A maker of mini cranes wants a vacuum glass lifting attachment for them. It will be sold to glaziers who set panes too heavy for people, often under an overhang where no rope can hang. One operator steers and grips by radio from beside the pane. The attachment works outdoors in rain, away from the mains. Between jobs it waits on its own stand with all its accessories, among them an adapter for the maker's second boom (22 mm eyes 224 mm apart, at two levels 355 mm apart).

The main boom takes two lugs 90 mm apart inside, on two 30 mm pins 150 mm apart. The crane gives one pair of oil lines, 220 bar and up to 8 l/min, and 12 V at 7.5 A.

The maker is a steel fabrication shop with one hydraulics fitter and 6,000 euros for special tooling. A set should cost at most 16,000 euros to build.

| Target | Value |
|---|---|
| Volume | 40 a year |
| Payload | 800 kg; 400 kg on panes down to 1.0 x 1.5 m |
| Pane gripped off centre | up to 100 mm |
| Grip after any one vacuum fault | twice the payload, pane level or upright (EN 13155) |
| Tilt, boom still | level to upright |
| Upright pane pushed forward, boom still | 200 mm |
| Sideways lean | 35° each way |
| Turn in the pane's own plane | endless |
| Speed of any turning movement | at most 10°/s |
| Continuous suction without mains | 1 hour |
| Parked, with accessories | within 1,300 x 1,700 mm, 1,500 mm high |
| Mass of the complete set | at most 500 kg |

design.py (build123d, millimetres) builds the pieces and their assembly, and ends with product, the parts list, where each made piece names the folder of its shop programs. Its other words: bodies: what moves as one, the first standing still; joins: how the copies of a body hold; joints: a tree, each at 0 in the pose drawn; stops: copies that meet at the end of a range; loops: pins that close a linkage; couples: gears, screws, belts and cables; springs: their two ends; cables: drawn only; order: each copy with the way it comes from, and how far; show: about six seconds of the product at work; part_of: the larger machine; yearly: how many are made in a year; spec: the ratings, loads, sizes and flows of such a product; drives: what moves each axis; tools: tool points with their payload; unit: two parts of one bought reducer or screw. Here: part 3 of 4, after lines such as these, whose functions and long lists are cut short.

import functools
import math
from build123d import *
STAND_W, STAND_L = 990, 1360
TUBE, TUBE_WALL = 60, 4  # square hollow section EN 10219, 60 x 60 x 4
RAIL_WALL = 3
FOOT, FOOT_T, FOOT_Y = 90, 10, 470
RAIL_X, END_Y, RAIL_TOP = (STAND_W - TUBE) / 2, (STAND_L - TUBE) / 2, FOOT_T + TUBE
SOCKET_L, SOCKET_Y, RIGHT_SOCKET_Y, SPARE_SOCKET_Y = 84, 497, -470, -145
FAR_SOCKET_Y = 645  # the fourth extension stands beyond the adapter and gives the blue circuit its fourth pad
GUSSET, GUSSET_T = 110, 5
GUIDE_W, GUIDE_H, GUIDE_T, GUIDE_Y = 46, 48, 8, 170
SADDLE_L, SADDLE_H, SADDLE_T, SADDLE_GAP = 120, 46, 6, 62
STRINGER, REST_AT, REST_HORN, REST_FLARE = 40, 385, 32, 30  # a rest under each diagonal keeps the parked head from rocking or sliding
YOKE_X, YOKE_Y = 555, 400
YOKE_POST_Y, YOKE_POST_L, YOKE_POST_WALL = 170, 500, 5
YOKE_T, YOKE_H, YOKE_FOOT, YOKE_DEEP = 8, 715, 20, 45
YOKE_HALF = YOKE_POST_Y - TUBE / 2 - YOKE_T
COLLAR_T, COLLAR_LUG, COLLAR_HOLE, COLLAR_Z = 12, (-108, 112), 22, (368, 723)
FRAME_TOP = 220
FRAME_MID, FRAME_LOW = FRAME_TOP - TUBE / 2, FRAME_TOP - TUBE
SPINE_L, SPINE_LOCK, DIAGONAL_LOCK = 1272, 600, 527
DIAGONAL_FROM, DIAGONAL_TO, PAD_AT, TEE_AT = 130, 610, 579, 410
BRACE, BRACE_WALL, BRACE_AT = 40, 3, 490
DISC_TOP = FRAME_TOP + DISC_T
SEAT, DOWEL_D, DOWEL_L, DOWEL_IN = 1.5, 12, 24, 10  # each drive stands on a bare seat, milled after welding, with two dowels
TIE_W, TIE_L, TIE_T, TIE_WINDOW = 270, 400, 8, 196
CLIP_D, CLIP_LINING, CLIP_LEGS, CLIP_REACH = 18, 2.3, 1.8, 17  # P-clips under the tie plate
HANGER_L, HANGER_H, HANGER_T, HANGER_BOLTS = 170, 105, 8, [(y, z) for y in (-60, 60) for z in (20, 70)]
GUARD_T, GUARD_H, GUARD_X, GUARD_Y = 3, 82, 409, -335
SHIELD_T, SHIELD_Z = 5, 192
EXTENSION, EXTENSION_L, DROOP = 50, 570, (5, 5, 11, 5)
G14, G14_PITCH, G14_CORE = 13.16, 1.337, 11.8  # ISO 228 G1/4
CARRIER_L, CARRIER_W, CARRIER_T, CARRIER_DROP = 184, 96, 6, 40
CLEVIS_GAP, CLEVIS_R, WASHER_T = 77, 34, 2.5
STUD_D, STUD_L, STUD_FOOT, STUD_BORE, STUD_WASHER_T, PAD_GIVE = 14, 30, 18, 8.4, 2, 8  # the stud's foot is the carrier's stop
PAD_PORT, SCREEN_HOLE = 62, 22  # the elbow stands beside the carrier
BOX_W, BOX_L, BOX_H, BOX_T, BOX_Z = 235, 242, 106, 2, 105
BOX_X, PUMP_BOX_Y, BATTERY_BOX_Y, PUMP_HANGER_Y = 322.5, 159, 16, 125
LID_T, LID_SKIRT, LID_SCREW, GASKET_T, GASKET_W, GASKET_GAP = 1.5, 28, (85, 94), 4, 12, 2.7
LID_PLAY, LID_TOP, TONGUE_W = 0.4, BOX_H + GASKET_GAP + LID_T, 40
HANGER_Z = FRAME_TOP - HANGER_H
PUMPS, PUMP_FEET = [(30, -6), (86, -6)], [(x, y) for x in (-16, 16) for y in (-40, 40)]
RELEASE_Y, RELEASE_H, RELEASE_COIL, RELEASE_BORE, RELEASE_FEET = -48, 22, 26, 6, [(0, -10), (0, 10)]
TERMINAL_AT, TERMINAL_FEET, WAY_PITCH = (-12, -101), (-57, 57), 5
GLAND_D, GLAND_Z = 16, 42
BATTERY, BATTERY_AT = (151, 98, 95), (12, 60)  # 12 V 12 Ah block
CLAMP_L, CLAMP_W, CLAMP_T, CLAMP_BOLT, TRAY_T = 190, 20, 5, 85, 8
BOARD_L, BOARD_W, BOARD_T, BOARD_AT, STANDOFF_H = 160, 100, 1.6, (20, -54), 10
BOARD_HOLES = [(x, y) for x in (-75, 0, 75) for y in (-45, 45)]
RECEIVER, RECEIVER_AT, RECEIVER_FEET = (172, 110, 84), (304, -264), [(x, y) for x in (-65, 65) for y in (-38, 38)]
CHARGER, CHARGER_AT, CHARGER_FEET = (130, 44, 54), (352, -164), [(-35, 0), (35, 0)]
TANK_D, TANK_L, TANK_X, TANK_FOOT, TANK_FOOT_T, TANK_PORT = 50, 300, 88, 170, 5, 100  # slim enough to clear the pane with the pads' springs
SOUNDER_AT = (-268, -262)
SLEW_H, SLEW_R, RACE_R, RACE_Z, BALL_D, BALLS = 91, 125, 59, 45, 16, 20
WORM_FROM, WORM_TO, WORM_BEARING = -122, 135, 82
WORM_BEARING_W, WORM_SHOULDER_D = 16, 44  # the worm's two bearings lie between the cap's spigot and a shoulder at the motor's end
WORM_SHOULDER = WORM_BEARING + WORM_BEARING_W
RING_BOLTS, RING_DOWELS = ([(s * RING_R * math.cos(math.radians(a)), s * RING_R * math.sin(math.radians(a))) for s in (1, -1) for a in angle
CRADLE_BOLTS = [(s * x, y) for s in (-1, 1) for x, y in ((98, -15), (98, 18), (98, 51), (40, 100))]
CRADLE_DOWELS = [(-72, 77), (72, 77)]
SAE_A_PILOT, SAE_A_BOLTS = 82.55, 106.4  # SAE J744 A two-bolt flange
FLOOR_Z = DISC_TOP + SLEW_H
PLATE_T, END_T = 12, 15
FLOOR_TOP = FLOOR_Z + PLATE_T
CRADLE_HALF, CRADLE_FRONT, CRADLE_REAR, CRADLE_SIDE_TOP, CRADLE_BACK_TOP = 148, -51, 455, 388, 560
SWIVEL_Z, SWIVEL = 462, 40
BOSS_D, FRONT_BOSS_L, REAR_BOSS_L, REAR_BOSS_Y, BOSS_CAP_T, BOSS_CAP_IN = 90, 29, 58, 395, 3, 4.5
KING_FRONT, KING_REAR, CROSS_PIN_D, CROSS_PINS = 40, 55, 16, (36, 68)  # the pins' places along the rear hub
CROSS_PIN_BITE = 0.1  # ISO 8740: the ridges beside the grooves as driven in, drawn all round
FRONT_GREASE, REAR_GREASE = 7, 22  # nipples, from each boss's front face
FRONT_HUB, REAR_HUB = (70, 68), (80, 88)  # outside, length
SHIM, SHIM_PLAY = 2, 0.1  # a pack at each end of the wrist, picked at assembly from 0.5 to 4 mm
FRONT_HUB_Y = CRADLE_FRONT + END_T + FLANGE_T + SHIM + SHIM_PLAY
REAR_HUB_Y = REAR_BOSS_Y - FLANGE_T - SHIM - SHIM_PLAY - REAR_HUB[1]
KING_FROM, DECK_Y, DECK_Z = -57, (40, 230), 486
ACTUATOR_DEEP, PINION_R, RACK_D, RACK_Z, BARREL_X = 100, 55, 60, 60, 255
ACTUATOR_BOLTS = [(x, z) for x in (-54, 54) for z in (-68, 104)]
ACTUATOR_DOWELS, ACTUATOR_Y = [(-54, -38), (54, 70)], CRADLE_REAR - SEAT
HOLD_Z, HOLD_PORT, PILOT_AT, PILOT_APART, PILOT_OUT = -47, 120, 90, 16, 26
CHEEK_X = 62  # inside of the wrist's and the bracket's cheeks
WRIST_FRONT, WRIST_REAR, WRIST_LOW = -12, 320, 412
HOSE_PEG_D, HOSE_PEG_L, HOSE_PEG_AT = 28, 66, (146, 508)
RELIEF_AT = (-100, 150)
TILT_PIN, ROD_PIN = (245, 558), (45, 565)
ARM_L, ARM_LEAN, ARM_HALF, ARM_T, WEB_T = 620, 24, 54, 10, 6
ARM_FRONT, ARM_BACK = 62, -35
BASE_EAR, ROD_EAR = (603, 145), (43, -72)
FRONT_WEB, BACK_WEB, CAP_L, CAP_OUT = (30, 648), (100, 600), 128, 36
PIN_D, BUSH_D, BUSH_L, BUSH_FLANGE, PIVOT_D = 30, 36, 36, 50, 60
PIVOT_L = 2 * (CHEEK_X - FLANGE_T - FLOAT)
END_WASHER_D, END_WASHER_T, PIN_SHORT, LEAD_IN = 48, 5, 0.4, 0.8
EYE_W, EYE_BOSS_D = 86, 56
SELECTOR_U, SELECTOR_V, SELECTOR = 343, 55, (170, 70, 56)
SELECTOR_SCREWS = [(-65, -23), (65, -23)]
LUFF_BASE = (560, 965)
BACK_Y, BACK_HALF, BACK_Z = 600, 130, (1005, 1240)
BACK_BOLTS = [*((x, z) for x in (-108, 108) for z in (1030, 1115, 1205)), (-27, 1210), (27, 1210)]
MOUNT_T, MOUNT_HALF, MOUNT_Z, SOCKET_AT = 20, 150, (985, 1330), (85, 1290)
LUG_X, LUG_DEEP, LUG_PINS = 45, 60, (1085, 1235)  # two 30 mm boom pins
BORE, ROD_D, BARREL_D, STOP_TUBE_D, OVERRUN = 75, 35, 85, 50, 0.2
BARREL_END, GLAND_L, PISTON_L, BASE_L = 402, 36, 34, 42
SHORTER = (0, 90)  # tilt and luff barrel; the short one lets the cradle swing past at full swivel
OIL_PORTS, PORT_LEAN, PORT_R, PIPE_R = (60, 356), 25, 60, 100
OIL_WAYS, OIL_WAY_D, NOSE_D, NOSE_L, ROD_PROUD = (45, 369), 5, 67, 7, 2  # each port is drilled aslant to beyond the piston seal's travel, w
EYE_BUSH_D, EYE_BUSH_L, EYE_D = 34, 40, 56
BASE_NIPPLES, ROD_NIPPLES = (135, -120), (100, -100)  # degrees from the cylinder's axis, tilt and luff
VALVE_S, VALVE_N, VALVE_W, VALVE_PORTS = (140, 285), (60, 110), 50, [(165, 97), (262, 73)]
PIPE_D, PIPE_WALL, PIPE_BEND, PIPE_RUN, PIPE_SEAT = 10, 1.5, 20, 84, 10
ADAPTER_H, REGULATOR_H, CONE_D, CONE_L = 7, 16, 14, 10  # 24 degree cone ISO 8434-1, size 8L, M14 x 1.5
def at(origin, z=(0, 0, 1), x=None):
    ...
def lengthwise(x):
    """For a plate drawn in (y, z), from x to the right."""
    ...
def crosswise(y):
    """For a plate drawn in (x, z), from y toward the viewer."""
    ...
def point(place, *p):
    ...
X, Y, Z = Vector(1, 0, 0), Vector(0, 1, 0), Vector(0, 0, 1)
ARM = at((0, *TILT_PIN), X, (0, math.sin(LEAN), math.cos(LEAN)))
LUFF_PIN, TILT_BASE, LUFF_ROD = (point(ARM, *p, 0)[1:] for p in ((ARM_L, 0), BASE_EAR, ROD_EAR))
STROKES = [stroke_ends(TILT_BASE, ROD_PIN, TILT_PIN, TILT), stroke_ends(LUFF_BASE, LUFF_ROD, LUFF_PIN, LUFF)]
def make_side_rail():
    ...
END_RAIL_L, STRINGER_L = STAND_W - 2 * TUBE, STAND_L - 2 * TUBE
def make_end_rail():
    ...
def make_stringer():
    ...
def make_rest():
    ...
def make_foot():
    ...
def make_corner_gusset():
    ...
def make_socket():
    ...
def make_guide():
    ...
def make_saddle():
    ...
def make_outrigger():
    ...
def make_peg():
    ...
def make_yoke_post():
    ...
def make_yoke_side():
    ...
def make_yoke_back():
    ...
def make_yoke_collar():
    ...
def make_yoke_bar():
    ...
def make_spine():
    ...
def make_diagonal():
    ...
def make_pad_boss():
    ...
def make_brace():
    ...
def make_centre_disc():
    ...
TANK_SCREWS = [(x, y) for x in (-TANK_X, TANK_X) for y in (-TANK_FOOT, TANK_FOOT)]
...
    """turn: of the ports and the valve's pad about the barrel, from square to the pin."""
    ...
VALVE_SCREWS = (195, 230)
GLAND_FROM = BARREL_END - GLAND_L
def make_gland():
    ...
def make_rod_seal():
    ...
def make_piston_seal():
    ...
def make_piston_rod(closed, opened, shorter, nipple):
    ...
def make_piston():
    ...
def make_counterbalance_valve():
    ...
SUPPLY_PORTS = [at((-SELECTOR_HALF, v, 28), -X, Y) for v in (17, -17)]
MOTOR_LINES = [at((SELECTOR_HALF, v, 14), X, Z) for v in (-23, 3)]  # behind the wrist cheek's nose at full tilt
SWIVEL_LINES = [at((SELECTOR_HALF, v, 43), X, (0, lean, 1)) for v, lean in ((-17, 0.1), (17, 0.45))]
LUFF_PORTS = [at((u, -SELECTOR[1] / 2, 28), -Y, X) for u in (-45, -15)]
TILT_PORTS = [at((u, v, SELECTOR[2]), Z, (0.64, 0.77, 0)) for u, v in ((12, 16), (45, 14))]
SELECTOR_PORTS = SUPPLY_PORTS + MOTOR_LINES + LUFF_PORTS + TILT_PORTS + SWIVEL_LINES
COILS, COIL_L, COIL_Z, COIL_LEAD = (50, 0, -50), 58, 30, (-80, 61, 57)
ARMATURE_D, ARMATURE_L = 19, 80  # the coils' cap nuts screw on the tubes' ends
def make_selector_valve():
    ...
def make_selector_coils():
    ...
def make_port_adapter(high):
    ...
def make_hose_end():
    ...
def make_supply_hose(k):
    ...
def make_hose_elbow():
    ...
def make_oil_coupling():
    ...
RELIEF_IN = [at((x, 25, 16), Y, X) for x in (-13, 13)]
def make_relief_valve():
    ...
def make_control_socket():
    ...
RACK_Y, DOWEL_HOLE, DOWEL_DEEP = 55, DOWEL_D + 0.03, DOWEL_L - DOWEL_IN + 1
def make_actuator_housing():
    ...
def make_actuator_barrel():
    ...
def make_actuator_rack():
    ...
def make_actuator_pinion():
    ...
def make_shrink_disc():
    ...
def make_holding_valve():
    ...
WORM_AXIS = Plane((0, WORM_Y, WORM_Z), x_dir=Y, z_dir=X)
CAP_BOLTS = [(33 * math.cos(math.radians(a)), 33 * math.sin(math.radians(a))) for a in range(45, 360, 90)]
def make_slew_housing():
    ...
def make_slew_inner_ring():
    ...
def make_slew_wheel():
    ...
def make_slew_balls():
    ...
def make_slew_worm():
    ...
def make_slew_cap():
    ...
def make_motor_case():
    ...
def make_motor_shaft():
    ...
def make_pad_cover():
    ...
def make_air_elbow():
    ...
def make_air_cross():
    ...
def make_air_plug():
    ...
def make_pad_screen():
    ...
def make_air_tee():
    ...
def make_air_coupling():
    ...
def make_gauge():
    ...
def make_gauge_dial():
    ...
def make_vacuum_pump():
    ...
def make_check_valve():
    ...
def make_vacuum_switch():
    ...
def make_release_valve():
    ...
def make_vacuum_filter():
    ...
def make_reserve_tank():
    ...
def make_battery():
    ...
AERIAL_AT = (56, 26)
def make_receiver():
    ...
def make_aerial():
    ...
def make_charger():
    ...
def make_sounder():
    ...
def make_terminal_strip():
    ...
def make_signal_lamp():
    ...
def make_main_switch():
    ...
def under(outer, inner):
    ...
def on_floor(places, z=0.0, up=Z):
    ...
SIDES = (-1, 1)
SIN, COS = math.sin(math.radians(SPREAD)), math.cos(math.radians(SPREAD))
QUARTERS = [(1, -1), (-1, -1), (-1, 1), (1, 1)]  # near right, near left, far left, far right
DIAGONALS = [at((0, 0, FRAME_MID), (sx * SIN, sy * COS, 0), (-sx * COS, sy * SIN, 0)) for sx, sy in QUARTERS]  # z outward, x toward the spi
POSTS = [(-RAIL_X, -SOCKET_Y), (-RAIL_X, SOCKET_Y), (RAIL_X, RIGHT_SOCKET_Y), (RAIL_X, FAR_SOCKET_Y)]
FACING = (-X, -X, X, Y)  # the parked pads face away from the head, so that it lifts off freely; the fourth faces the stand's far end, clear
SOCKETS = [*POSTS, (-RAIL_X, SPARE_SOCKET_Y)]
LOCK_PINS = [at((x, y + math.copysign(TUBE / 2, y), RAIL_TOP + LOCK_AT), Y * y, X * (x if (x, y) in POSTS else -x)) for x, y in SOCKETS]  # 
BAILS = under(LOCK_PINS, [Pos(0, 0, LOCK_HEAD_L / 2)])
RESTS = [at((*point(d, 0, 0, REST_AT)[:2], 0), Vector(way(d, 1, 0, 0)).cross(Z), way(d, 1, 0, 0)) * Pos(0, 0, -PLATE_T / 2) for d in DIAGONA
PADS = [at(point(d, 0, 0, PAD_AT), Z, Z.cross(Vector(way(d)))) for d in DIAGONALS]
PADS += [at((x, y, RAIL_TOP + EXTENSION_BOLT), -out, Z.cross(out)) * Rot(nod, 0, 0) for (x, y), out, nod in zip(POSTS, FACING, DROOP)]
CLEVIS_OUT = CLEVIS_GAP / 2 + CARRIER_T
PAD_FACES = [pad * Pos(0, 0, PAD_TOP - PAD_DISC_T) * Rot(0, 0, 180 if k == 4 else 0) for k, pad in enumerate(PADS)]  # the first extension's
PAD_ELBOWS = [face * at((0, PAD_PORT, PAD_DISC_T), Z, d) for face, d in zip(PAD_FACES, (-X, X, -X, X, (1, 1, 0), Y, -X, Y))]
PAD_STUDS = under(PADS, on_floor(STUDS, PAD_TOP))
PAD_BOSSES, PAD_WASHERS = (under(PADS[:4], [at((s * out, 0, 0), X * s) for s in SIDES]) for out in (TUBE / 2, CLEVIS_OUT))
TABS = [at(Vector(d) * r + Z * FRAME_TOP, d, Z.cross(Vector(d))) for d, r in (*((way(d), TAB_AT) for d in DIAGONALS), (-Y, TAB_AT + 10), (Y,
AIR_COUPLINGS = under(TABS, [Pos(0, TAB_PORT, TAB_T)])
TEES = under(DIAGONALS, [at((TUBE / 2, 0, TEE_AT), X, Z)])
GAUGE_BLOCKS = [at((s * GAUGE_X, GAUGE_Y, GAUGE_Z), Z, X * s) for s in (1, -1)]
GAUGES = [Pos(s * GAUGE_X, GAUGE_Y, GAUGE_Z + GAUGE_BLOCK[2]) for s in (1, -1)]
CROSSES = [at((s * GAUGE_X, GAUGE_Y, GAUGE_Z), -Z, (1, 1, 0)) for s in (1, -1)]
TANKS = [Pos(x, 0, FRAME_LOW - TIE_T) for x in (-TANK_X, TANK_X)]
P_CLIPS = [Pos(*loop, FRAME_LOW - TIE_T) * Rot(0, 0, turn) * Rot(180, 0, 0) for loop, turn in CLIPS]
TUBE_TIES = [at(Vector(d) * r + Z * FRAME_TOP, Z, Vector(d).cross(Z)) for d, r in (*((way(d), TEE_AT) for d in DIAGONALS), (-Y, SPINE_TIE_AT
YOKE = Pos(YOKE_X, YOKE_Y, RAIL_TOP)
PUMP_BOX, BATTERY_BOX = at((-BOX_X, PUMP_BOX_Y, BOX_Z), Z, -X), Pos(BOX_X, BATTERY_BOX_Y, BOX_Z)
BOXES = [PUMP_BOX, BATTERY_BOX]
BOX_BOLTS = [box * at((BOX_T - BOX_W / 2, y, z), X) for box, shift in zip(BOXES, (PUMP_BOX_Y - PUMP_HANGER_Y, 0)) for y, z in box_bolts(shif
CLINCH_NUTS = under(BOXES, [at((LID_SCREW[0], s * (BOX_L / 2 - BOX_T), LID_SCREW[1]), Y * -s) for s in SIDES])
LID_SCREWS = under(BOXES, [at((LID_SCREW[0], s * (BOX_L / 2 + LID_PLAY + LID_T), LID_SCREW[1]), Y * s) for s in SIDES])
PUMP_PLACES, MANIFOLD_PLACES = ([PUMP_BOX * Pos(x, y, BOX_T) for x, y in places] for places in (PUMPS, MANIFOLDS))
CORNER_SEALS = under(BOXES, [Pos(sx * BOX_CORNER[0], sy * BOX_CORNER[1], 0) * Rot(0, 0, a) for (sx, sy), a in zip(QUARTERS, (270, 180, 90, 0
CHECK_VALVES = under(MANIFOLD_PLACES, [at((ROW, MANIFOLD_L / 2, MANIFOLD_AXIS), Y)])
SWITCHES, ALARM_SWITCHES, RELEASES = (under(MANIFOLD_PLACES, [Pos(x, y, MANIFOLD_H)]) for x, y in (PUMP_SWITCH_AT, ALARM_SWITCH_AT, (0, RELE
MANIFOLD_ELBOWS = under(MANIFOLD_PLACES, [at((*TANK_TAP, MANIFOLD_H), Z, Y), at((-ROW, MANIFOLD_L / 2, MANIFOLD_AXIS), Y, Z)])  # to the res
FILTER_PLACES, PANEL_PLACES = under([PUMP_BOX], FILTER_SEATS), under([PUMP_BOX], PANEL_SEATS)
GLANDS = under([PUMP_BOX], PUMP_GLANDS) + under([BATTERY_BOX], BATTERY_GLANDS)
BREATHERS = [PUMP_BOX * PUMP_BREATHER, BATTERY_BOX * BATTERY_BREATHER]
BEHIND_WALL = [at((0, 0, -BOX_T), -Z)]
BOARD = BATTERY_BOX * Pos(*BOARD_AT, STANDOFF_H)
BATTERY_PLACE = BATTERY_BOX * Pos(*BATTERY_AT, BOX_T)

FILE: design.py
CLAMP_TOP, CLAMP_WASHER = BOX_T + BATTERY[2] + CLAMP_T, 1.6
RECEIVER_PLACE, CHARGER_PLACE = Pos(*RECEIVER_AT, FRAME_LOW), Pos(*CHARGER_AT, FRAME_LOW)
FLOOR_SCREWS_M5 = [*under([PUMP_BOX], on_floor(MANIFOLD_SCREWS, 0, -Z)), *on_floor(GUARD_SCREWS, FRAME_LOW - GUARD_T, -Z)]

SLEW, ACTUATOR = Pos(0, 0, DISC_TOP), Pos(0, ACTUATOR_Y, SWIVEL_Z)
WORM = SLEW * WORM_AXIS.location
ACTUATOR_BARRELS = [ACTUATOR * at((s * 72, RACK_Y, RACK_Z), X * s) for s in SIDES]
HOLDING_VALVES = [ACTUATOR * at((s * 72, RACK_Y, HOLD_Z), X * s, Y * s) for s in SIDES]
RELIEF = Pos(*RELIEF_AT, FLOOR_TOP)
HOSE_PEGS = [at((s * (CHEEK_X + PLATE_T), *HOSE_PEG_AT), X * s) for s in SIDES]
PEG_BOLTS = under(HOSE_PEGS, [at((0, 0, -PLATE_T), -Z)])
FRONT_BOSS, REAR_BOSS = at((0, CRADLE_FRONT + END_T - FRONT_BOSS_L, SWIVEL_Z), Y, -Z), at((0, REAR_BOSS_Y, SWIVEL_Z), Y, X + Z)
ACTUATOR_WASHERS = [ACTUATOR * at((x, ACTUATOR_DEEP, z), Y) for x, z in ACTUATOR_BOLTS]
REAR_HUB_PLACE = at((0, REAR_HUB_Y, SWIVEL_Z), Y, X)
RING_WASHERS, CRADLE_WASHERS = on_floor(RING_BOLTS, FRAME_TOP, -Z), on_floor(CRADLE_BOLTS, FLOOR_TOP)
DOWELS = [*on_floor(RING_DOWELS, DISC_TOP - SEAT - DOWEL_IN), *on_floor(CRADLE_DOWELS, FLOOR_Z + SEAT + DOWEL_IN, -Z), *(ACTUATOR * at((x, -DOWEL_IN, z), Y) for x, z in ACTUATOR_DOWELS)]

CAP_WAY = (Vector(*BASE_EAR) - X * ARM_L).normalized()
CAP_NORMAL = CAP_WAY.cross(Z)
PIVOTS = [ARM * at((0, 0, -PIVOT_L / 2), Z, (-0.5, 0.87, 0)), ARM * at((ARM_L, 0, -PIVOT_L / 2), Z, -Y)]
PIVOT_BUSHES = under(PIVOTS, [Pos(0, 0, 0), at((0, 0, PIVOT_L), -Z)])
NIPPLES = under(PIVOTS, [at((PIVOT_D / 2, 0, PIVOT_L / 2), X)]) + [boss * at((BOSS_D / 2, 0, z), X) for boss, z in ((FRONT_BOSS, FRONT_GREASE), (REAR_BOSS, REAR_GREASE))]
LONG_PINS, SHORT_PINS = [TILT_PIN, ROD_PIN, LUFF_PIN, LUFF_BASE], [TILT_BASE, LUFF_ROD]
PIN_ENDS = [at((s * half, *p), X * s) for pins, half in ((LONG_PINS, CHEEK_X + PLATE_T), (SHORT_PINS, ARM_HALF)) for p in pins for s in SIDES]
SELECTOR_PLACE = ARM * at((SELECTOR_U, SELECTOR_V, -ARM_HALF), -Z, -X)
CONTROL_SOCKET = at((SOCKET_AT[0], BACK_Y + END_T, SOCKET_AT[1]), -Y)
BACK_WASHERS = [at((x, BACK_Y, z), -Y) for x, z in BACK_BOLTS]

SPANS = [Vector(0, *b) - Vector(0, *a) for a, b in ((TILT_BASE, ROD_PIN), (LUFF_BASE, LUFF_ROD))]
BARRELS = [at((0, *base), -X, span) for base, span in zip((TILT_BASE, LUFF_BASE), SPANS)]
RODS = [barrel * Pos(span.length - closed, 0, 0) for barrel, span, (closed, _) in zip(BARRELS, SPANS, STROKES)]
LUFF_TURN = -79  # the luff cylinder carries its valve on the right, leaning clear of the swivel actuator
CYLINDERS = list(zip(BARRELS, (0, LUFF_TURN), SHORTER))
ROD_ENDS = [barrel * Pos(-shorter, 0, 0) for barrel, _, shorter in CYLINDERS]
VALVES = [barrel * Rot(turn, 0, 0) * Pos(-shorter / 2, 0, 0) for barrel, turn, shorter in CYLINDERS]
PIPES = [barrel * Rot(turn, 0, 0) * at(X * s + PORT_WAY * (PORT_R - PIPE_SEAT), PORT_WAY, X * d) for barrel, turn, shorter in CYLINDERS for s, d in zip(oil_ports(shorter), (1, -1))]
VALVE_SCREW_PLACES = under(VALVES, [at((s, VALVE_N[1] - 6, 0), Y) for s in VALVE_SCREWS])
EYE_NIPPLES = [place * eye_nipple(x, angle) for k in (0, 1) for place, x, angle in ((BARRELS[k], 0, BASE_NIPPLES[k]), (RODS[k], STROKES[k][0], ROD_NIPPLES[k]))]
EYE_BUSHES = [place * at((x, 0, s * EYE_W / 2), Z * -s) for k in (0, 1) for place, x in ((BARRELS[k], 0), (RODS[k], STROKES[k][0])) for s in SIDES]
ELBOW_PORTS = [*under([SELECTOR_PLACE], TILT_PORTS + SWIVEL_LINES), *(valve * at((s, n, VALVE_W / 2), Z, d) for valve, ways in zip(VALVES, ((X, X), 2 * [(-1, 1.1, 0)])) for (s, n), d in zip(VALVE_PORTS, ways))]
STRAIGHT_PORTS = [*under([SELECTOR_PLACE], MOTOR_LINES + LUFF_PORTS), *under([RELIEF], RELIEF_IN)]
SUPPLY_REGULATORS, SWIVEL_REGULATORS = under([SELECTOR_PLACE], SUPPLY_PORTS), under(HOLDING_VALVES, [at((22, 0, HOLD_PORT), X)])
HOSE_ELBOWS = under(ELBOW_PORTS, [Pos(0, 0, ADAPTER_H)])
HOSE_ENDS = [port * Pos(0, 0, high) for ports, high in ((SUPPLY_REGULATORS, REGULATOR_H), (STRAIGHT_PORTS, ADAPTER_H), (SWIVEL_REGULATORS, REGULATOR_H)) for port in ports]
OIL_COUPLINGS = [at((-165, 200, 902), (0, -1, 0.16)), at((-158, 212, 935), (0, -1, 0.14))]
AIR_PLUGS = [at((-452, -409, 200), -Z), at((-494, 554, 215), -Z), at((490, -555, 200), -Z), at((408, FAR_SOCKET_Y + 29, 215), -Z)]


def along_x(place, s):
    return place * at((s, 0, 0), X)


if __name__ == "__main__":
    socket, square_washer = make_socket(), make_ring(13, 24, WASHER_T)
    assembly = Compound(children=[
        *[at((s * RAIL_X, -STAND_L / 2, FOOT_T + TUBE / 2), Y, X) * p for p in [make_side_rail()] for s in SIDES],  # Side rail
        *[at((-END_RAIL_L / 2, s * END_Y, FOOT_T + TUBE / 2), X, Y) * p for p in [make_end_rail()] for s in SIDES],  # End rail
        *[Pos(sx * RAIL_X, sy * FOOT_Y, 0) * p for p in [make_foot()] for sx, sy in QUARTERS],  # Foot
        *[Pos(sx * END_RAIL_L / 2, sy * (END_Y - TUBE / 2), RAIL_TOP - 2 * RAIL_WALL - GUSSET_T) * Rot(0, 0, a) * p for p in [make_corner_gusset()] for (sx, sy), a in zip(QUARTERS, (90, 0, 270, 180))],  # Corner gusset
        *[Pos(x, y, RAIL_TOP) * socket for x, y in (*SOCKETS, (0, -END_Y), (0, END_Y))],  # Socket
        *[at((s * RAIL_X, GUIDE_Y - s * GUIDE_T / 2, RAIL_TOP), Y * s, X * -s) * p for p in [make_guide()] for s in SIDES],  # Guide
        *[Pos(0, s * (STAND_L - SADDLE_L) / 2, RAIL_TOP + SOCKET_L) * p for p in [make_saddle()] for s in SIDES],  # Saddle
        *[at((s * REST_AT * SIN, -STRINGER_L / 2, FOOT_T + TUBE / 2), Y, -X) * p for p in [make_stringer()] for s in SIDES],  # Stringer
        *[place * p for p in [make_rest()] for place in RESTS],  # Rest
        *[at((STAND_W / 2, YOKE_Y + s * YOKE_POST_Y, FOOT_T + TUBE / 2), X, Y) * p for p in [make_outrigger()] for s in SIDES],  # Outrigger
        *[YOKE * Pos(0, s * YOKE_POST_Y, 0) * p for p in [make_peg()] for s in SIDES],  # Peg
        *[place * p for p in [make_lock_pin()] for place in LOCK_PINS],  # Lock pin
        *[place * p for p in [make_lock_bail()] for place in BAILS],  # Lock bail
        *[YOKE * Pos(0, s * YOKE_POST_Y, 0) * p for p in [make_yoke_post()] for s in SIDES],  # Adapter post
        *[YOKE * crosswise(y) * p for p in [make_yoke_side()] for y in (-YOKE_HALF, YOKE_HALF + YOKE_T)],  # Adapter side
        YOKE * lengthwise(YOKE_DEEP) * make_yoke_back(),  # Adapter back-1
        *[YOKE * Pos(0, 0, z) * p for p in [make_yoke_collar()] for z in COLLAR_Z],  # Adapter collar
        YOKE * at((-5, -YOKE_HALF, 60), Y, -X) * make_yoke_bar(),  # Adapter bar-1
        *[at((x, y, RAIL_TOP), Z, out) * p for p in [make_extension()] for (x, y), out in zip(POSTS, FACING)],  # Extension arm
        *[place * p for p in [make_air_plug()] for place in AIR_PLUGS],  # Air plug

        at((0, -SPINE_L / 2, FRAME_MID), Y, X) * make_spine(),  # Spine-1
        *[d * Pos(0, 0, DIAGONAL_FROM) * p for p in [make_diagonal()] for d in DIAGONALS],  # Diagonal
        *[place * p for p in [make_pad_boss()] for place in PAD_BOSSES],  # Pad boss
        *[Pos(0, 0, (TUBE - BRACE) / 2) * d * at((TUBE / 2, 0, BRACE_AT), X, Z) * p for p in [make_brace()] for d in DIAGONALS],  # Brace
        Pos(0, 0, FRAME_TOP) * make_centre_disc(),  # Centre disc-1
        Pos(0, 0, FRAME_LOW - TIE_T) * make_tie_plate(),  # Tie plate-1
        *[at((x, y, HANGER_Z), X, Y) * p for p in [make_box_hanger()] for x, y in ((BOX_W / 2 - BOX_X, PUMP_HANGER_Y), (BOX_X - BOX_W / 2 - HANGER_T, BATTERY_BOX_Y))],  # Box hanger
        *[place * p for p in [make_coupling_tab()] for place in TABS],  # Coupling tab
        *[place * p for p in [make_gauge_block()] for place in GAUGE_BLOCKS],  # Gauge block
        Pos(0, 0, FRAME_LOW - GUARD_T) * make_receiver_guard(),  # Receiver guard-1
        Pos(0, 0, SHIELD_Z) * make_sounder_shield(),  # Sounder shield-1
        Pos(0, 0, SHIELD_Z) * make_switch_shield(),  # Switch shield-1

        *[pad * Pos(0, 0, -CARRIER_DROP - CARRIER_T) * p for p in [make_carrier_plate()] for pad in PADS],  # Carrier plate
        *[pad * lengthwise(x) * p for p in [make_clevis_plate()] for pad in PADS for x in (-CLEVIS_OUT, CLEVIS_GAP / 2)],  # Clevis plate
        *[place * p for p in [make_pad_disc()] for place in PAD_FACES],  # Pad disc
        *[place * p for p in [make_pad_seal()] for place in PAD_FACES],  # Pad seal
        *[place * at((0, PAD_PORT, 0), -Z) * p for p in [make_pad_screen()] for place in PAD_FACES],  # Pad screen
        *[place * p for p in [make_pad_cover()] for place in PAD_FACES],  # Pad cover
        *[place * p for p in [make_pad_spring()] for place in PAD_STUDS],  # Pad spring
        *[place * p for p in [make_pad_stud()] for place in PAD_STUDS],  # Pad stud
        *[place * Pos(0, 0, STUD_L) * make_ring(STUD_BORE, 24, STUD_WASHER_T) for place in PAD_STUDS],  # Stud washer
        *[place * Pos(0, 0, STUD_L + STUD_WASHER_T) * make_cap_screw(8, 45) for place in PAD_STUDS],  # Stud screw
        *[place * square_washer for place in PAD_WASHERS],  # Washer M12
        *[place * Pos(0, 0, WASHER_T) * make_bolt(12, 20) for place in PAD_WASHERS],  # Pad screw
        *[pad * at((-CLEVIS_OUT, 0, 0), -X) * make_bolt(12, 110) for pad in PADS[4:]],  # Pad bolt
        *[pad * at((CLEVIS_OUT, 0, 0), X) * make_nut(12, 18, 10.8, 3.6) for pad in PADS[4:]],  # Pad nut
        *[pad * at((s * EXTENSION / 2, 0, 0), X * s) * p for p in [make_clevis_spacer()] for pad in PADS[4:] for s in SIDES],  # Clevis spacer
        *[place * p for p in [make_air_elbow()] for place in PAD_ELBOWS + MANIFOLD_ELBOWS],  # Air elbow
        *[place * p for p in [make_air_coupling()] for place in AIR_COUPLINGS],  # Air coupling
        *[place * p for p in [make_air_tee()] for place in TEES],  # Air tee
        *[place * p for p in [make_air_cross()] for place in CROSSES],  # Air cross
        *[place * p for p in [make_gauge()] for place in GAUGES],  # Gauge
        *[place * p for p in [make_gauge_dial()] for place in GAUGES],  # Gauge dial
        *[place * p for p in [make_reserve_tank()] for place in TANKS],  # Reserve tank
        *[place * make_cap_screw(6, 12) for place in on_floor(TANK_SCREWS, FRAME_LOW - TIE_T - TANK_FOOT_T, -Z)],  # Tank screw
        *[place * p for p in [make_p_clip()] for place in P_CLIPS],  # P-clip
        *[place * Pos(CLIP_REACH, 0, CLIP_LEGS) * make_cap_screw(5, 8) for place in P_CLIPS],  # Clip screw
        *[place * p for p in [make_tube_tie()] for place in TUBE_TIES],  # Tube tie

        PUMP_BOX * make_pump_box(),  # Pump box-1
        BATTERY_BOX * make_battery_box(),  # Battery box-1
        *[place * p for p in [make_corner_seal()] for place in CORNER_SEALS],  # Corner seal
        *[box * at((0, 0, LID_TOP), -Z, X) * p for p in [make_lid()] for box in BOXES],  # Lid
        *[box * Pos(0, 0, BOX_H + GASKET_GAP - GASKET_T) * p for p in [make_lid_gasket()] for box in BOXES],  # Lid gasket
        *[place * make_bolt(8, 10) for place in BOX_BOLTS],  # Box bolt
        *[place * p for p in [make_clinch_nut()] for place in CLINCH_NUTS],  # Clinch nut
        *[place * make_button_screw(5, 8) for place in LID_SCREWS],  # Lid screw
        *[place * p for p in [make_vacuum_pump()] for place in PUMP_PLACES],  # Vacuum pump
        PUMP_BOX * Pos(*TERMINAL_AT, BOX_T) * make_terminal_strip(),  # Terminal strip-1
        *[place * make_cap_screw(4, 8) for place in under([PUMP_BOX], on_floor(PUMP_SCREWS, 0, -Z))],  # Screw M4
        *[place * p for p in [make_manifold()] for place in MANIFOLD_PLACES],  # Manifold
        *[place * make_cap_screw(5, 10) for place in FLOOR_SCREWS_M5],  # Screw M5
        *[place * p for p in [make_check_valve()] for place in CHECK_VALVES],  # Check valve
        *[place * p for p in [make_vacuum_switch()] for place in SWITCHES],  # Vacuum switch
        *[place * p for p in [make_vacuum_switch()] for place in ALARM_SWITCHES],  # Alarm switch
        *[place * p for p in [make_release_valve()] for place in RELEASES],  # Release valve
        *[place * make_cap_screw(4, 30) for place in under(RELEASES, on_floor(RELEASE_FEET, RELEASE_H))],  # Release screw
        *[place * p for p in [make_vacuum_filter()] for place in FILTER_PLACES],  # Vacuum filter
        *[place * make_nut(G14, 17, 5) for place in under(FILTER_PLACES, BEHIND_WALL)],  # Filter nut
        PANEL_PLACES[0] * make_signal_lamp(),  # Green lamp-1
        PANEL_PLACES[1] * make_signal_lamp(),  # Red lamp-1
        PANEL_PLACES[2] * make_main_switch(),  # Main switch-1
        *[place * make_nut(22, 27, 5) for place in under(PANEL_PLACES, BEHIND_WALL)],  # Panel nut
        *[place * p for p in [make_cable_gland()] for place in GLANDS],  # Cable gland
        *[place * p for p in [make_breather()] for place in BREATHERS],  # Breather
        *[place * make_nut(GLAND_D, 20, 5) for place in under(GLANDS + BREATHERS, BEHIND_WALL)],  # Gland nut
        BATTERY_PLACE * make_battery_tray(),  # Battery tray-1
        BATTERY_PLACE * make_battery(),  # Battery-1
        BATTERY_PLACE * Pos(0, 0, BATTERY[2]) * make_battery_clamp(),  # Battery clamp-1
        *[place * make_ring(6.4, 12, CLAMP_WASHER) for place in under([BATTERY_BOX], on_floor(CLAMP_BOLTS, CLAMP_TOP))],  # Clamp washer
        *[place * make_bolt(6, 100) for place in under([BATTERY_BOX], on_floor(CLAMP_BOLTS, CLAMP_TOP + CLAMP_WASHER))],  # Clamp bolt

        *[place * make_ring(3, 4.2, STANDOFF_H) for place in under([BATTERY_BOX], on_floor(STANDOFFS))],  # Standoff
        BOARD * make_control_board(),  # Control board-1
        *[place * make_button_screw(3, 6) for place in under([BOARD], on_floor(BOARD_HOLES, BOARD_T))],  # Board screw
        RECEIVER_PLACE * make_receiver(),  # Receiver-1
        RECEIVER_PLACE * Pos(*AERIAL_AT, RECEIVER[2] - 1) * make_aerial(),  # Aerial-1
        CHARGER_PLACE * make_charger(),  # Charger-1
        at((*SOUNDER_AT, SHIELD_Z), -Z, X) * make_sounder(),  # Sounder-1
        *[place * make_cap_screw(5, 8) for place in on_floor(SOUNDER_SCREWS, SHIELD_Z - 3, -Z)],  # Sounder screw

        SLEW * make_slew_housing(),  # Slew housing-1
        SLEW * make_slew_inner_ring(),  # Slew inner ring-1
        SLEW * make_slew_balls(),  # Slew balls-1
        SLEW * make_slew_wheel(),  # Slew wheel-1
        SLEW * Pos(0, 0, 10) * make_ring(196, 212, 8),  # Slew seal-1
        SLEW * make_slew_worm(),  # Slew worm-1
        *[WORM * Pos(0, 0, z) * make_ring(25, 52, WORM_BEARING_W) for z in (-WORM_SHOULDER, WORM_BEARING)],  # Worm bearing
        SLEW * make_slew_cap(),  # Slew cap-1
        *[WORM * at((a, b, WORM_FROM - 9), -Z) * make_cap_screw(6, 20) for a, b in CAP_BOLTS],  # Cap screw
        SLEW * make_motor_case(),  # Motor case-1
        SLEW * make_motor_shaft(),  # Motor shaft-1
        *[WORM * Pos(s * SAE_A_BOLTS / 2, 0, WORM_TO + 14) * make_cap_screw(12, 30) for s in SIDES],  # Motor screw
        *[place * make_dowel(DOWEL_D, DOWEL_L) for place in DOWELS],  # Dowel
        *[place * square_washer for place in RING_WASHERS + CRADLE_WASHERS],  # Slew washer
        *[place * Pos(0, 0, WASHER_T) * make_bolt(12, 35) for place in RING_WASHERS],  # Ring bolt
        *[place * Pos(0, 0, WASHER_T) * make_cap_screw(12, 30) for place in CRADLE_WASHERS],  # Cradle screw

        Pos(0, 0, FLOOR_Z) * make_cradle_floor(),  # Cradle floor-1
        *[lengthwise(x) * p for p in [make_cradle_side()] for x in (-CRADLE_HALF, CRADLE_HALF - PLATE_T)],  # Cradle side
        crosswise(CRADLE_FRONT + END_T) * make_cradle_front(),  # Cradle front-1
        crosswise(CRADLE_REAR) * make_cradle_rear(),  # Cradle rear-1
        FRONT_BOSS * make_front_boss(),  # Front boss-1
        FRONT_BOSS * make_boss_cap(),  # Boss cap-1
        REAR_BOSS * make_rear_boss(),  # Rear boss-1
        at((0, CRADLE_FRONT + END_T, SWIVEL_Z), -Y, X) * make_front_bush(),  # Front bush-1
        REAR_BOSS * make_rear_bush(),  # Rear bush-1
        ACTUATOR * make_actuator_housing(),  # Actuator housing-1
        *[place * p for p in [make_actuator_barrel()] for place in ACTUATOR_BARRELS],  # Actuator barrel
        ACTUATOR * make_actuator_rack(),  # Actuator rack-1
        ACTUATOR * make_actuator_pinion(),  # Actuator pinion-1
        ACTUATOR * at((0, ACTUATOR_DEEP + 2, 0), Y) * make_shrink_disc(),  # Shrink disc-1
        *[place * square_washer for place in ACTUATOR_WASHERS],  # Actuator washer
        *[place * Pos(0, 0, WASHER_T) * make_cap_screw(12, 120) for place in ACTUATOR_WASHERS],  # Actuator screw
        *[place * p for p in [make_holding_valve()] for place in HOLDING_VALVES],  # Holding valve
        RELIEF * make_relief_valve(),  # Relief valve-1
        *[place * make_cap_screw(6, 40) for place in on_floor(RELIEF_SCREWS, FLOOR_TOP + 30)],  # Relief screw

        *[lengthwise(x) * p for p in [make_wrist_cheek()] for x in (-CHEEK_X - PLATE_T, CHEEK_X)],  # Wrist cheek
        crosswise(WRIST_FLOOR[0]) * make_front_bulkhead(),  # Front bulkhead-1
        crosswise(WRIST_FLOOR[1] + END_T) * make_rear_bulkhead(),  # Rear bulkhead-1
        Pos(0, sum(WRIST_FLOOR) / 2, WRIST_LOW + 2) * make_wrist_floor(),  # Wrist floor-1
        Pos(0, sum(DECK_Y) / 2, DECK_Z) * make_wrist_deck(),  # Wrist deck-1
        at((0, FRONT_HUB_Y, SWIVEL_Z), Y, X) * make_front_hub(),  # Front hub-1
        REAR_HUB_PLACE * make_rear_hub(),  # Rear hub-1
        at((0, FRONT_HUB_Y, SWIVEL_Z), -Y) * make_ring(KING_FRONT, 50, SHIM),  # Front shim-1
        REAR_HUB_PLACE * Pos(0, 0, REAR_HUB[1]) * make_ring(KING_REAR, 68, SHIM),  # Rear shim-1
        at((0, KING_FROM, SWIVEL_Z), Y, X) * make_kingpin(),  # Kingpin-1
        *[REAR_HUB_PLACE * at((0, -REAR_HUB[0] / 2, z), Y) * make_dowel(CROSS_PIN_D + CROSS_PIN_BITE, REAR_HUB[0]) for z in CROSS_PINS],  # Cross pin
        *[place * p for p in [make_hose_peg()] for place in HOSE_PEGS],  # Hose peg
        *[place * make_bolt(12, 30) for place in PEG_BOLTS],  # Peg bolt
        *[at((s * CHEEK_X, *pin_at), X * -s) * p for p in [make_eye_boss()] for pin_at in (ROD_PIN, LUFF_BASE) for s in SIDES],  # Eye boss

        *[ARM * Pos(0, 0, z) * p for p in [make_arm_side()] for z in (-ARM_HALF, ARM_HALF - ARM_T)],  # Arm side
        ARM * at((FRONT_WEB[0], ARM_FRONT - 2 - WEB_T, 0), Y, X) * make_front_web(),  # Front web-1
        ARM * at((BACK_WEB[0], ARM_BACK + 6, 0), Y, X) * make_back_web(),  # Back web-1
        ARM * at(X * ARM_L + CAP_NORMAL * CAP_OUT - CAP_WAY * 20, CAP_NORMAL, CAP_WAY) * make_arm_cap(),  # Arm cap-1
        *[place * p for p in [make_pivot_tube()] for place in PIVOTS],  # Pivot tube
        *[place * p for p in [make_pivot_bush()] for place in PIVOT_BUSHES],  # Pivot bush
        *[place * p for p in [make_grease_nipple()] for place in NIPPLES + EYE_NIPPLES],  # Grease nipple
        *[at((-LONG_PIN_L / 2, *pin_at), X) * p for p in [make_long_pin()] for pin_at in LONG_PINS],  # Long pin
        *[at((-SHORT_PIN_L / 2, *pin_at), X) * p for p in [make_short_pin()] for pin_at in SHORT_PINS],  # Short pin
        *[place * p for p in [make_end_washer()] for place in PIN_ENDS],  # End washer
        *[place * Pos(0, 0, END_WASHER_T) * make_button_screw(10, 20) for place in PIN_ENDS],  # Pin screw
        SELECTOR_PLACE * make_selector_valve(),  # Selector valve-1
        SELECTOR_PLACE * make_selector_coils(),  # Selector coils-1
        *[SELECTOR_PLACE * Pos(u, v, SELECTOR[2]) * make_cap_screw(8, 65) for u, v in SELECTOR_SCREWS],  # Selector screw
        *[place * make_port_adapter(ADAPTER_H) for place in STRAIGHT_PORTS + ELBOW_PORTS],  # Port adapter
        *[place * make_port_adapter(REGULATOR_H) for place in SUPPLY_REGULATORS],  # Supply regulator
        *[place * make_port_adapter(REGULATOR_H) for place in SWIVEL_REGULATORS],  # Swivel regulator
        *[place * p for p in [make_hose_end()] for place in HOSE_ENDS],  # Hose end
        *[place * p for p in [make_hose_elbow()] for place in HOSE_ELBOWS],  # Hose elbow
        make_supply_hose(0),  # Pressure hose-1
        make_supply_hose(1),  # Return hose-1
        *[place * p for p in [make_oil_coupling()] for place in OIL_COUPLINGS],  # Oil coupling

        BARRELS[0] * make_barrel(*CYLINDERS[0][1:], BASE_NIPPLES[0]),  # Tilt barrel-1
        BARRELS[1] * make_barrel(*CYLINDERS[1][1:], BASE_NIPPLES[1]),  # Luff barrel-1
        *[place * p for p in [make_gland()] for place in ROD_ENDS],  # Cylinder gland
        *[place * p for p in [make_rod_seal()] for place in ROD_ENDS],  # Rod seal
        *[along_x(place, BARREL_END - 5) * make_ring(ROD_D, ROD_D + 8, 6) for place in ROD_ENDS],  # Wiper
        RODS[0] * make_piston_rod(*STROKES[0], SHORTER[0], ROD_NIPPLES[0]),  # Tilt rod-1
        RODS[1] * make_piston_rod(*STROKES[1], SHORTER[1], ROD_NIPPLES[1]),  # Luff rod-1
        *[place * p for p in [make_piston()] for place in RODS],  # Piston
        *[place * p for p in [make_piston_seal()] for place in RODS],  # Piston seal
        *[place * make_ring(PIN_D, EYE_BUSH_D, EYE_BUSH_L) for place in EYE_BUSHES],  # Eye bush
        *[place * p for p in [make_counterbalance_valve()] for place in VALVES],  # Counterbalance valve
        *[place * make_cap_screw(6, 55) for place in VALVE_SCREW_PLACES],  # Valve screw
        *[place * p for p in [make_tilt_pipe()] for place in PIPES[:2]],  # Tilt pipe
        *[place * p for p in [make_luff_pipe()] for place in PIPES[2:]],  # Luff pipe

        *[lengthwise(x) * p for p in [make_bracket_cheek()] for x in (-CHEEK_X - PLATE_T, CHEEK_X)],  # Bracket cheek
        crosswise(BACK_Y + END_T) * make_bracket_plate(),  # Bracket plate-1
        crosswise(BACK_Y + END_T + MOUNT_T) * make_boom_plate(),  # Boom plate-1
        *[lengthwise(x) * p for p in [make_boom_lug()] for x in (-LUG_X - END_T, LUG_X)],  # Boom lug
        *[place * square_washer for place in BACK_WASHERS],  # Bracket washer
        *[place * Pos(0, 0, WASHER_T) * make_bolt(12, 35) for place in BACK_WASHERS],  # Bracket bolt
        CONTROL_SOCKET * make_control_socket(),  # Control socket-1
    ])


# ---------------------------------------------------------------- product

def c(name, *numbers):
    return [f"{name}-{n}" for n in numbers or (1,)]


def run(name, count, first=1):
    return c(name, *range(first, first + count))


def one(*names):
    return [f"{name}-1" for name in names]


def thread(male, d, pitch, start, end):
    return {"male": male, "d": d, "pitch": pitch, "from": list(start), "to": list(end)}


def stud(d, pitch, length):
    return [thread(True, d, pitch, (0, 0, 0), (0, 0, -length))]


def tapped(d, pitch, mouths, deep):
    return [thread(False, d, pitch, point(m, 0, 0, 0), point(m, 0, 0, -deep)) for m in mouths]


def gland_thread(male, shorter=0):
    return [thread(male, BORE, 1.5, (BARREL_END - 8 - shorter, 0, 0), (GLAND_FROM + NOSE_L - shorter, 0, 0))]


def armature_threads(male):
    return [thread(male, ARMATURE_D, 1, (u, SELECTOR[1] / 2 + COIL_L + 4, COIL_Z), (u, SELECTOR[1] / 2 + ARMATURE_L + (not male), COIL_Z)) for u in COILS]


def nipple_thread(x, angle):
    return tapped(6, 1, [eye_nipple(x, angle)], (EYE_D - EYE_BUSH_D) / 2)


def made(material, finish, *names, **more):
    return {name: {"folder": name.lower().replace(" ", "_"), "material": material, "finish": finish, **more} for name in names}


def bought(what, material, finish, grams=None, threads=None, **more):
    return {"bought": what, "material": material, "finish": finish, **({"grams": grams} if grams else {}), **({"threads": threads} if threads else {}), **more}


S235, S355, ALLOY, BRONZE, ALUMINIUM = "mild steel S235", "structural steel S355", "alloy steel 42CrMo4", "phosphor bronze", "aluminium 6061-T6"
LINCH_PIN = "tube linch pin 12 x 80 with a sprung square bail"
ORANGE, BLACK, GREY, ZINC = "#f0561e paint", "black paint", "#45474a paint", "zinc steel"
CYLINDER = "hydraulic cylinder 75/35, bronze-bushed eye ends for 30 mm pins, 220 bar, stroke to order (tilt 280, luff 197)"
PISTON_THREAD = (BASE_L + PISTON_L, 0, 0), (BASE_L + ROD_PROUD, 0, 0)
SLEWING = "worm gearbox slewing drive 60:1, self-locking, 1.8 kNm"
MOTOR = "orbital hydraulic motor 50 cm3, SAE A flange, 90 Nm at 140 bar, 175 bar intermittent"
ROTARY = "hydraulic rack and pinion rotary actuator, 60 mm bore, 80 degrees, 3.3 kNm at 220 bar, hollow shaft"
SELECTING = "solenoid circuit selector valve, one pair of lines to four, three coils 12 V 30 W, G1/4, 250 bar"
GAUGE = "vacuum gauge 50 mm, -1 to 0 bar, stainless case, G1/4 at the back"
RADIO = "radio receiver 12 V 2 W, a grip relay and two safety relays 4 A for release, IP65, with aerial"
G14_STUD = stud(G14, G14_PITCH, 8)
SWIVEL_NUT = [thread(False, CONE_D, 1.5, (0, 0, 1), (0, 0, CONE_L))]


def adapter_threads(high):
    return stud(G14, G14_PITCH, 10) + [thread(True, CONE_D, 1.5, (0, 0, high), (0, 0, high + CONE_L))]


PIECES = {
    **made(S235, ZINC, "Side rail", "End rail", "Foot", "Corner gusset", "Socket", "Guide", "Saddle", "Stringer", "Rest", "Outrigger", "Peg", "Carrier plate", "Clevis plate", "Clevis spacer", "End washer", "Tilt pipe", "Luff pipe"),
    **made("acetal (POM)", "black plastic", "Battery clamp"),
    **made(S355, ZINC, "Extension arm"),
    **made("free-cutting steel 11SMnPb30", ZINC, "Pad stud"),
    **made(S355, BLACK, "Adapter post", "Adapter side", "Adapter back", "Adapter collar", "Adapter bar", "Boom plate", "Boom lug"),
    **made(S355, ORANGE, "Spine", "Diagonal", "Brace", "Centre disc", "Tie plate", "Box hanger", "Coupling tab", "Gauge block", "Sounder shield", "Switch shield", "Cradle floor", "Cradle side",
           "Cradle front", "Cradle rear", "Front boss", "Rear boss", "Front bulkhead", "Rear bulkhead", "Wrist floor", "Front hub", "Rear hub", "Eye boss", "Arm side", "Front web", "Back web",
           "Arm cap", "Pivot tube", "Bracket cheek", "Bracket plate", "Wrist cheek", "Receiver guard", "Pad boss", "Boss cap", "Wrist deck"),
    **made(S235, ORANGE, "Pump box", "Battery box", "Battery tray"),
    **made("stainless steel 304", "stainless steel", "Lid"),
    **made("foam", "black foam", "Lid gasket"),
    **made(ALUMINIUM, "aluminium", "Pad disc", "Manifold"),
    **made("rubber EPDM", "black rubber", "Pad seal"),
    **made("stainless steel 304", "stainless steel", "Pad spring"),
    **made(BRONZE, "bronze", "Front bush", "Rear bush", "Pivot bush"),
    **made(ALLOY, ZINC, "Long pin", "Short pin", "Kingpin"),
    **made(S235, "blackened steel", "Hose peg"),
    **made("FR4", "green plastic", "Control board"),
    # M12 bolts and screws are class 10.9 with 300 HV washers, the rest 8.8; all but those of the lids, the board and the battery clamp are set with thread locker
    **{name: {"bought": size, "finish": ZINC} for name, size in {
        "Pad bolt": "ISO4017 M12x110", "Pad nut": "ISO7040 M12", "Washer M12": "ISO7089 M12", "Tank screw": "ISO4762 M6x12", "Box bolt": "ISO4017 M8x10", "Clinch nut": "CLINCH M5",
        "Lid screw": "ISO7380 M5x8", "Screw M4": "ISO4762 M4x8", "Screw M5": "ISO4762 M5x10", "Clamp bolt": "ISO4017 M6x100", "Clamp washer": "ISO7089 M6", "Standoff": "STANDOFF M3x10",
        "Board screw": "ISO7380 M3x6", "Sounder screw": "ISO4762 M5x8", "Cap screw": "ISO4762 M6x20", "Motor screw": "ISO4762 M12x30", "Ring bolt": "ISO4017 M12x35",
        "Cradle screw": "ISO4762 M12x30", "Actuator screw": "ISO4762 M12x120", "Relief screw": "ISO4762 M6x40", "Pin screw": "ISO7380 M10x20",
        "Selector screw": "ISO4762 M8x65", "Valve screw": "ISO4762 M6x55", "Bracket washer": "ISO7089 M12", "Bracket bolt": "ISO4017 M12x35",
        "Actuator washer": "ISO7089 M12", "Peg bolt": "ISO4017 M12x30", "Pad screw": "ISO4017 M12x20", "Stud screw": "ISO4762 M8x45", "Slew washer": "ISO7089 M12",
        "Clip screw": "ISO4762 M5x8", "Release screw": "ISO4762 M4x30"}.items()},
    "Dowel": {"bought": "ISO2338 12x24", "finish": "steel"},
    "Cross pin": bought("grooved pin 16 x 80, full-length parallel grooves, ISO 8740", "steel", "steel"),
    "Front shim": bought("pack of shim rings 40 x 50, DIN 988", "steel", "steel"),
    "Rear shim": bought("pack of shim rings 55 x 68, DIN 988", "steel", "steel"),
    "Shrink disc": bought("shrink disc 75 x 138, 3.7 kNm on a 55 mm shaft", ALLOY, "blackened steel"),
    "Lock pin": bought(LINCH_PIN, "steel", ZINC, 100),
    "Lock bail": bought(LINCH_PIN, "spring steel", ZINC, 41),
    "Stud washer": bought("wide washer 8.4 x 24 x 2, ISO 7093", "steel", ZINC, 6),
    "Pad screen": bought("sintered bronze strainer G1/4", "sintered bronze", "bronze", 12, G14_STUD),
    "P-clip": bought("rubber-lined P-clip for an 18 mm bundle, M5", "steel", ZINC, 8),
    "Tube tie": bought("cable tie 3.6 mm on a self-adhesive mount 19 x 19", "PA6", "black plastic", 1.5),
    "Corner seal": bought("polyurethane seam sealant", "rubber", "grey rubber"),
    "Breather": bought("membrane breather M16 x 1.5, IP67, 120 l/min", "PA6", "black plastic", 6, stud(GLAND_D, 1.5, 8)),
    "Pad cover": bought("elasticated cloth cover for 300 mm vacuum pads", "fabric", "#38373a fabric", 90),
    "Air plug": bought("quick coupling plug, 8 mm tube", "brass", "nickel", 20),
    "Air elbow": bought("push-in elbow G1/4, 8 mm tube, swivelling", "brass", "nickel", 22, G14_STUD),
    "Air coupling": bought("self-closing vacuum quick coupling G1/4, 8 mm tube", "brass", "nickel", 85, G14_STUD),
    "Air tee": bought("push-in tee 8 mm on an M6 mounting stud", "brass", "nickel", 35, stud(6, 1, 4)),
    "Air cross": bought("push-in distributor G1/4, 4 x 8 mm tube", "brass", "nickel", 45, G14_STUD),
    "Gauge": bought(GAUGE, "steel", "stainless steel", 91, stud(G14, G14_PITCH, 11)),
    "Gauge dial": bought(GAUGE, "aluminium", "white paint", 3),
    "Reserve tank": bought("vacuum reservoir 0.5 l with feet, for 8 mm tube", "stainless steel", "stainless steel", 780),
    "Vacuum pump": bought("diaphragm vacuum pump 12 V 36 W, 28 l/min, -85 kPa", "aluminium", "black paint", 1100, tapped(4, 0.7, on_floor(PUMP_FEET, 0, -Z), 8)),
    "Terminal strip": bought("push-in terminal strip, 21 ways of four entries, 16 A", "PA6", "grey plastic", 70, tapped(4, 0.7, on_floor([(x, 0) for x in TERMINAL_FEET], 0, -Z), 9)),
    "Check valve": bought("non-return valve G1/4, 6 mm tube", "brass", "nickel", 35, stud(G14, G14_PITCH, 9)),
    "Vacuum switch": bought("vacuum switch G1/4, shuts at -80 kPa and opens at -76 kPa, 12 V", "brass", "brass", 70, stud(G14, G14_PITCH, 9)),
    "Alarm switch": bought("vacuum switch G1/4, opens at -72 kPa, 12 V", "brass", "brass", 70, stud(G14, G14_PITCH, 9)),
    "Release valve": bought("bistable 3/2 solenoid valve for vacuum, 6 mm bore, flanged on its own O-rings, two coils 12 V 6 W, stays as set without power", "aluminium", "black plastic", 230),
    "Vacuum filter": bought("in-line vacuum filter and water trap, G1/4 bulkhead, for 8 mm tube", "PC", "dark grey plastic", 110, stud(G14, G14_PITCH, 14)),
    "Filter nut": bought("bulkhead nut G1/4", "brass", "nickel", 6, [thread(False, G14, G14_PITCH, (0, 0, 0), (0, 0, 5))]),
    "Green lamp": bought("signal lamp 22 mm, LED, 12 V 0.3 W, green", "PC", "#d8e8d0 plastic", 20, stud(22, 1.5, 14)),
    "Red lamp": bought("signal lamp 22 mm, LED, 12 V 0.3 W, red", "PC", "red plastic", 20, stud(22, 1.5, 14)),
    "Main switch": bought("battery isolator switch 22 mm, 12 V 20 A", "PA6", "red plastic", 45, stud(22, 1.5, 14)),
    "Panel nut": bought("panel nut M22 x 1.5", "PA6", "black plastic", 2, [thread(False, 22, 1.5, (0, 0, 0), (0, 0, 5))]),
    "Cable gland": bought("cable gland M16 x 1.5, 5 to 9 mm", "PA6", "black plastic", 8, stud(GLAND_D, 1.5, 8)),
    "Gland nut": bought("lock nut M16 x 1.5", "PA6", "black plastic", 1, [thread(False, GLAND_D, 1.5, (0, 0, 0), (0, 0, 5))]),
    "Battery": bought("sealed lead battery 12 V 12 Ah", "ABS", "dark grey plastic", 3700),
    "Receiver": bought(RADIO, "PC", "#e4dcc4 plastic", 900, tapped(5, 0.8, on_floor(RECEIVER_FEET, 0, -Z), 10) + tapped(12, 1, on_floor([AERIAL_AT], RECEIVER[2] - 1), 8)),
    "Aerial": bought(RADIO, "PA6", "dark grey plastic", 20, stud(12, 1, 7)),
    "Charger": bought("battery charger 12 V 3 A, IP65, double insulated, with a fused and capped mains inlet", "PC", "black plastic", 450, tapped(5, 0.8, on_floor(CHARGER_FEET, 0, -Z), 10)),
    "Sounder": bought("alarm sounder 12 V 0.5 W, 100 dB", "ABS", "black plastic", 40),
    "Slew housing": bought(SLEWING, "ductile iron", GREY, None, [
        *tapped(12, 1.75, on_floor(CRADLE_BOLTS, SLEW_H + SEAT), 19 + SEAT), *tapped(6, 1, under([WORM_AXIS.location], on_floor(CAP_BOLTS, WORM_FROM, -Z)), 14),
        *tapped(12, 1.75, [WORM_AXIS.location * Pos(s * SAE_A_BOLTS / 2, 0, WORM_TO) for s in SIDES], 16)]),
    "Slew inner ring": bought(SLEWING, ALLOY, "steel"),
    "Slew balls": bought(SLEWING, "bearing steel 100Cr6", "steel"),
    "Slew wheel": bought(SLEWING, ALLOY, "steel", None, tapped(12, 1.75, on_floor(RING_BOLTS, -SEAT, -Z), 24 + SEAT)),
    "Slew seal": bought(SLEWING, "rubber NBR", "black rubber"),
    "Slew worm": bought(SLEWING, ALLOY, "steel"),
    "Worm bearing": bought(SLEWING, "bearing steel 100Cr6", "steel", 150),  # taper roller bearing 30205
    "Slew cap": bought(SLEWING, "steel", ZINC),
    "Motor case": bought(MOTOR, "cast iron", GREY, 4900),
    "Motor shaft": bought(MOTOR, "steel", "steel", 700),
    "Actuator housing": bought(ROTARY, "ductile iron", ORANGE, None, tapped(16, 1.5, [at((s * 72, RACK_Y, HOLD_Z), X * s) for s in SIDES], 12)),
    "Actuator barrel": bought(ROTARY, "steel", GREY),
    "Actuator rack": bought(ROTARY, ALLOY, "steel"),
    "Actuator pinion": bought(ROTARY, ALLOY, "steel"),
    "Holding valve": bought("in-line counterbalance valve G1/4, 250 bar, external pilot 4:1, with unions for 6 mm tube", "steel", GREY, 1100, stud(16, 1.5, 11) + tapped(G14, G14_PITCH, [at((22, 0, HOLD_PORT), X)], 11)),
    "Relief valve": bought("twin cross-line relief valve G1/4, set to 170 bar", "steel", GREY, 650, tapped(G14, G14_PITCH, RELIEF_IN, 11)),
    "Grease nipple": bought("cone-headed grease nipple M6", ZINC, ZINC, 3, stud(6, 1, 5.5)),
    "Selector valve": bought(SELECTING, "cast iron", ZINC, 4200, tapped(G14, G14_PITCH, SELECTOR_PORTS, 11) + armature_threads(True)),
    "Selector coils": bought(SELECTING, "PA6", "black plastic", 1300, armature_threads(False)),
    "Port adapter": bought("stud adapter G1/4 to M14 x 1.5, 8L, with its seal", ZINC, ZINC, 30, adapter_threads(ADAPTER_H)),
    **{name: bought(f"pressure-compensated flow regulator {litres} l/min, free return, in a stud adapter G1/4 to M14 x 1.5", ZINC, ZINC, 50, adapter_threads(REGULATOR_H))
       for name, litres in (("Supply regulator", 3), ("Swivel regulator", 0.8))},
    "Hose end": bought("crimped hose fitting DN6 with swivel nut M14 x 1.5, 8L, straight", ZINC, ZINC, 65, SWIVEL_NUT),
    "Hose elbow": bought("crimped hose fitting DN6 with swivel nut M14 x 1.5, 8L, 90 degrees", ZINC, ZINC, 85, SWIVEL_NUT),
    **{name: bought("wire-braided oil hose DN6, 400 bar, by the metre", "rubber NBR", "#3c3c3e rubber", grams) for name, grams in (("Pressure hose", 260), ("Return hose", 220))},
    "Oil coupling": bought("flat-face quick coupling ISO 16028, size 10, with hose tail", ZINC, ZINC, 380),
    **{name: bought(CYLINDER, "steel", GREY, None, tapped(6, 1, [Rot(turn, 0, 0) * at((s - shorter / 2, VALVE_N[0], 0), Y) for s in VALVE_SCREWS], 14) + gland_thread(False, shorter) + nipple_thread(0, nipple))
       for name, (_, turn, shorter), nipple in zip(("Tilt barrel", "Luff barrel"), CYLINDERS, BASE_NIPPLES)},
    "Cylinder gland": bought(CYLINDER, "cast iron", GREY, None, gland_thread(True)),
    "Rod seal": bought(CYLINDER, "rubber NBR", "black rubber"),
    "Wiper": bought(CYLINDER, "rubber NBR", "black rubber"),
    **{name: bought(CYLINDER, "steel, hard chromed", "chrome", None, [thread(True, 24, 2, *PISTON_THREAD), *nipple_thread(closed, nipple)])
       for name, (closed, _), nipple in zip(("Tilt rod", "Luff rod"), STROKES, ROD_NIPPLES)},
    "Eye bush": bought(CYLINDER, BRONZE, "bronze"),
    "Piston": bought(CYLINDER, "steel", "steel", None, [thread(False, 24, 2, *PISTON_THREAD)]),
    "Piston seal": bought(CYLINDER, "rubber NBR", "black rubber"),
    "Counterbalance valve": bought("double counterbalance valve G1/4, 250 bar, with banjo unions", "aluminium", ZINC, 1500, tapped(G14, G14_PITCH, on_floor(VALVE_PORTS, VALVE_W / 2), 12)),
    "Control socket": bought("12 V inlet connector from the crane, 7 poles, 10 A, IP67, with plug", "PA6", "black plastic", 70, stud(16, 1.5, 16)),
}


EXTENSIONS, ALL_PADS = range(1, len(POSTS) + 1), range(1, len(PADS) + 1)


def four(name, k):
    return run(name, 4, 4 * k - 3)


def pad_copies(k):
    return [f"{name}-{k}" for name in ("Pad disc", "Pad seal", "Pad screen", "Pad cover", "Air elbow")] + four("Pad stud", k) + four("Stud washer", k) + four("Stud screw", k)


def carrier_copies(k):
    hung_by = run("Washer M12", 2, 2 * k - 1) + run("Pad screw", 2, 2 * k - 1) if k < 5 else run("Clevis spacer", 2, 2 * k - 9) + c("Pad bolt", k - 4) + c("Pad nut", k - 4)
    return c("Carrier plate", k) + run("Clevis plate", 2, 2 * k - 1) + four("Pad spring", k) + hung_by


def carrier_body(k):
    return "frame" if k < 5 else f"extension {k - 4}"


def pin_ends(k):
    return run("End washer", 2, 2 * k - 1) + run("Pin screw", 2, 2 * k - 1)


def barrel_copies(k):
    return one(("Tilt barrel", "Luff barrel")[k - 1]) + [f"{name}-{k}" for name in ("Cylinder gland", "Rod seal", "Wiper")] + run("Eye bush", 2, 4 * k - 3)


def rod_copies(k):
    return one(("Tilt rod", "Luff rod")[k - 1]) + [f"{name}-{k}" for name in ("Piston", "Piston seal")] + run("Eye bush", 2, 4 * k - 1)


OIL_PIPES = run("Tilt pipe", 2) + run("Luff pipe", 2)


def valve_copies(k):
    return c("Counterbalance valve", k) + run("Valve screw", 2, 2 * k - 1) + OIL_PIPES[2 * k - 2:2 * k] + run("Port adapter", 2, 2 * k + 9) + run("Hose elbow", 2, 2 * k + 3)
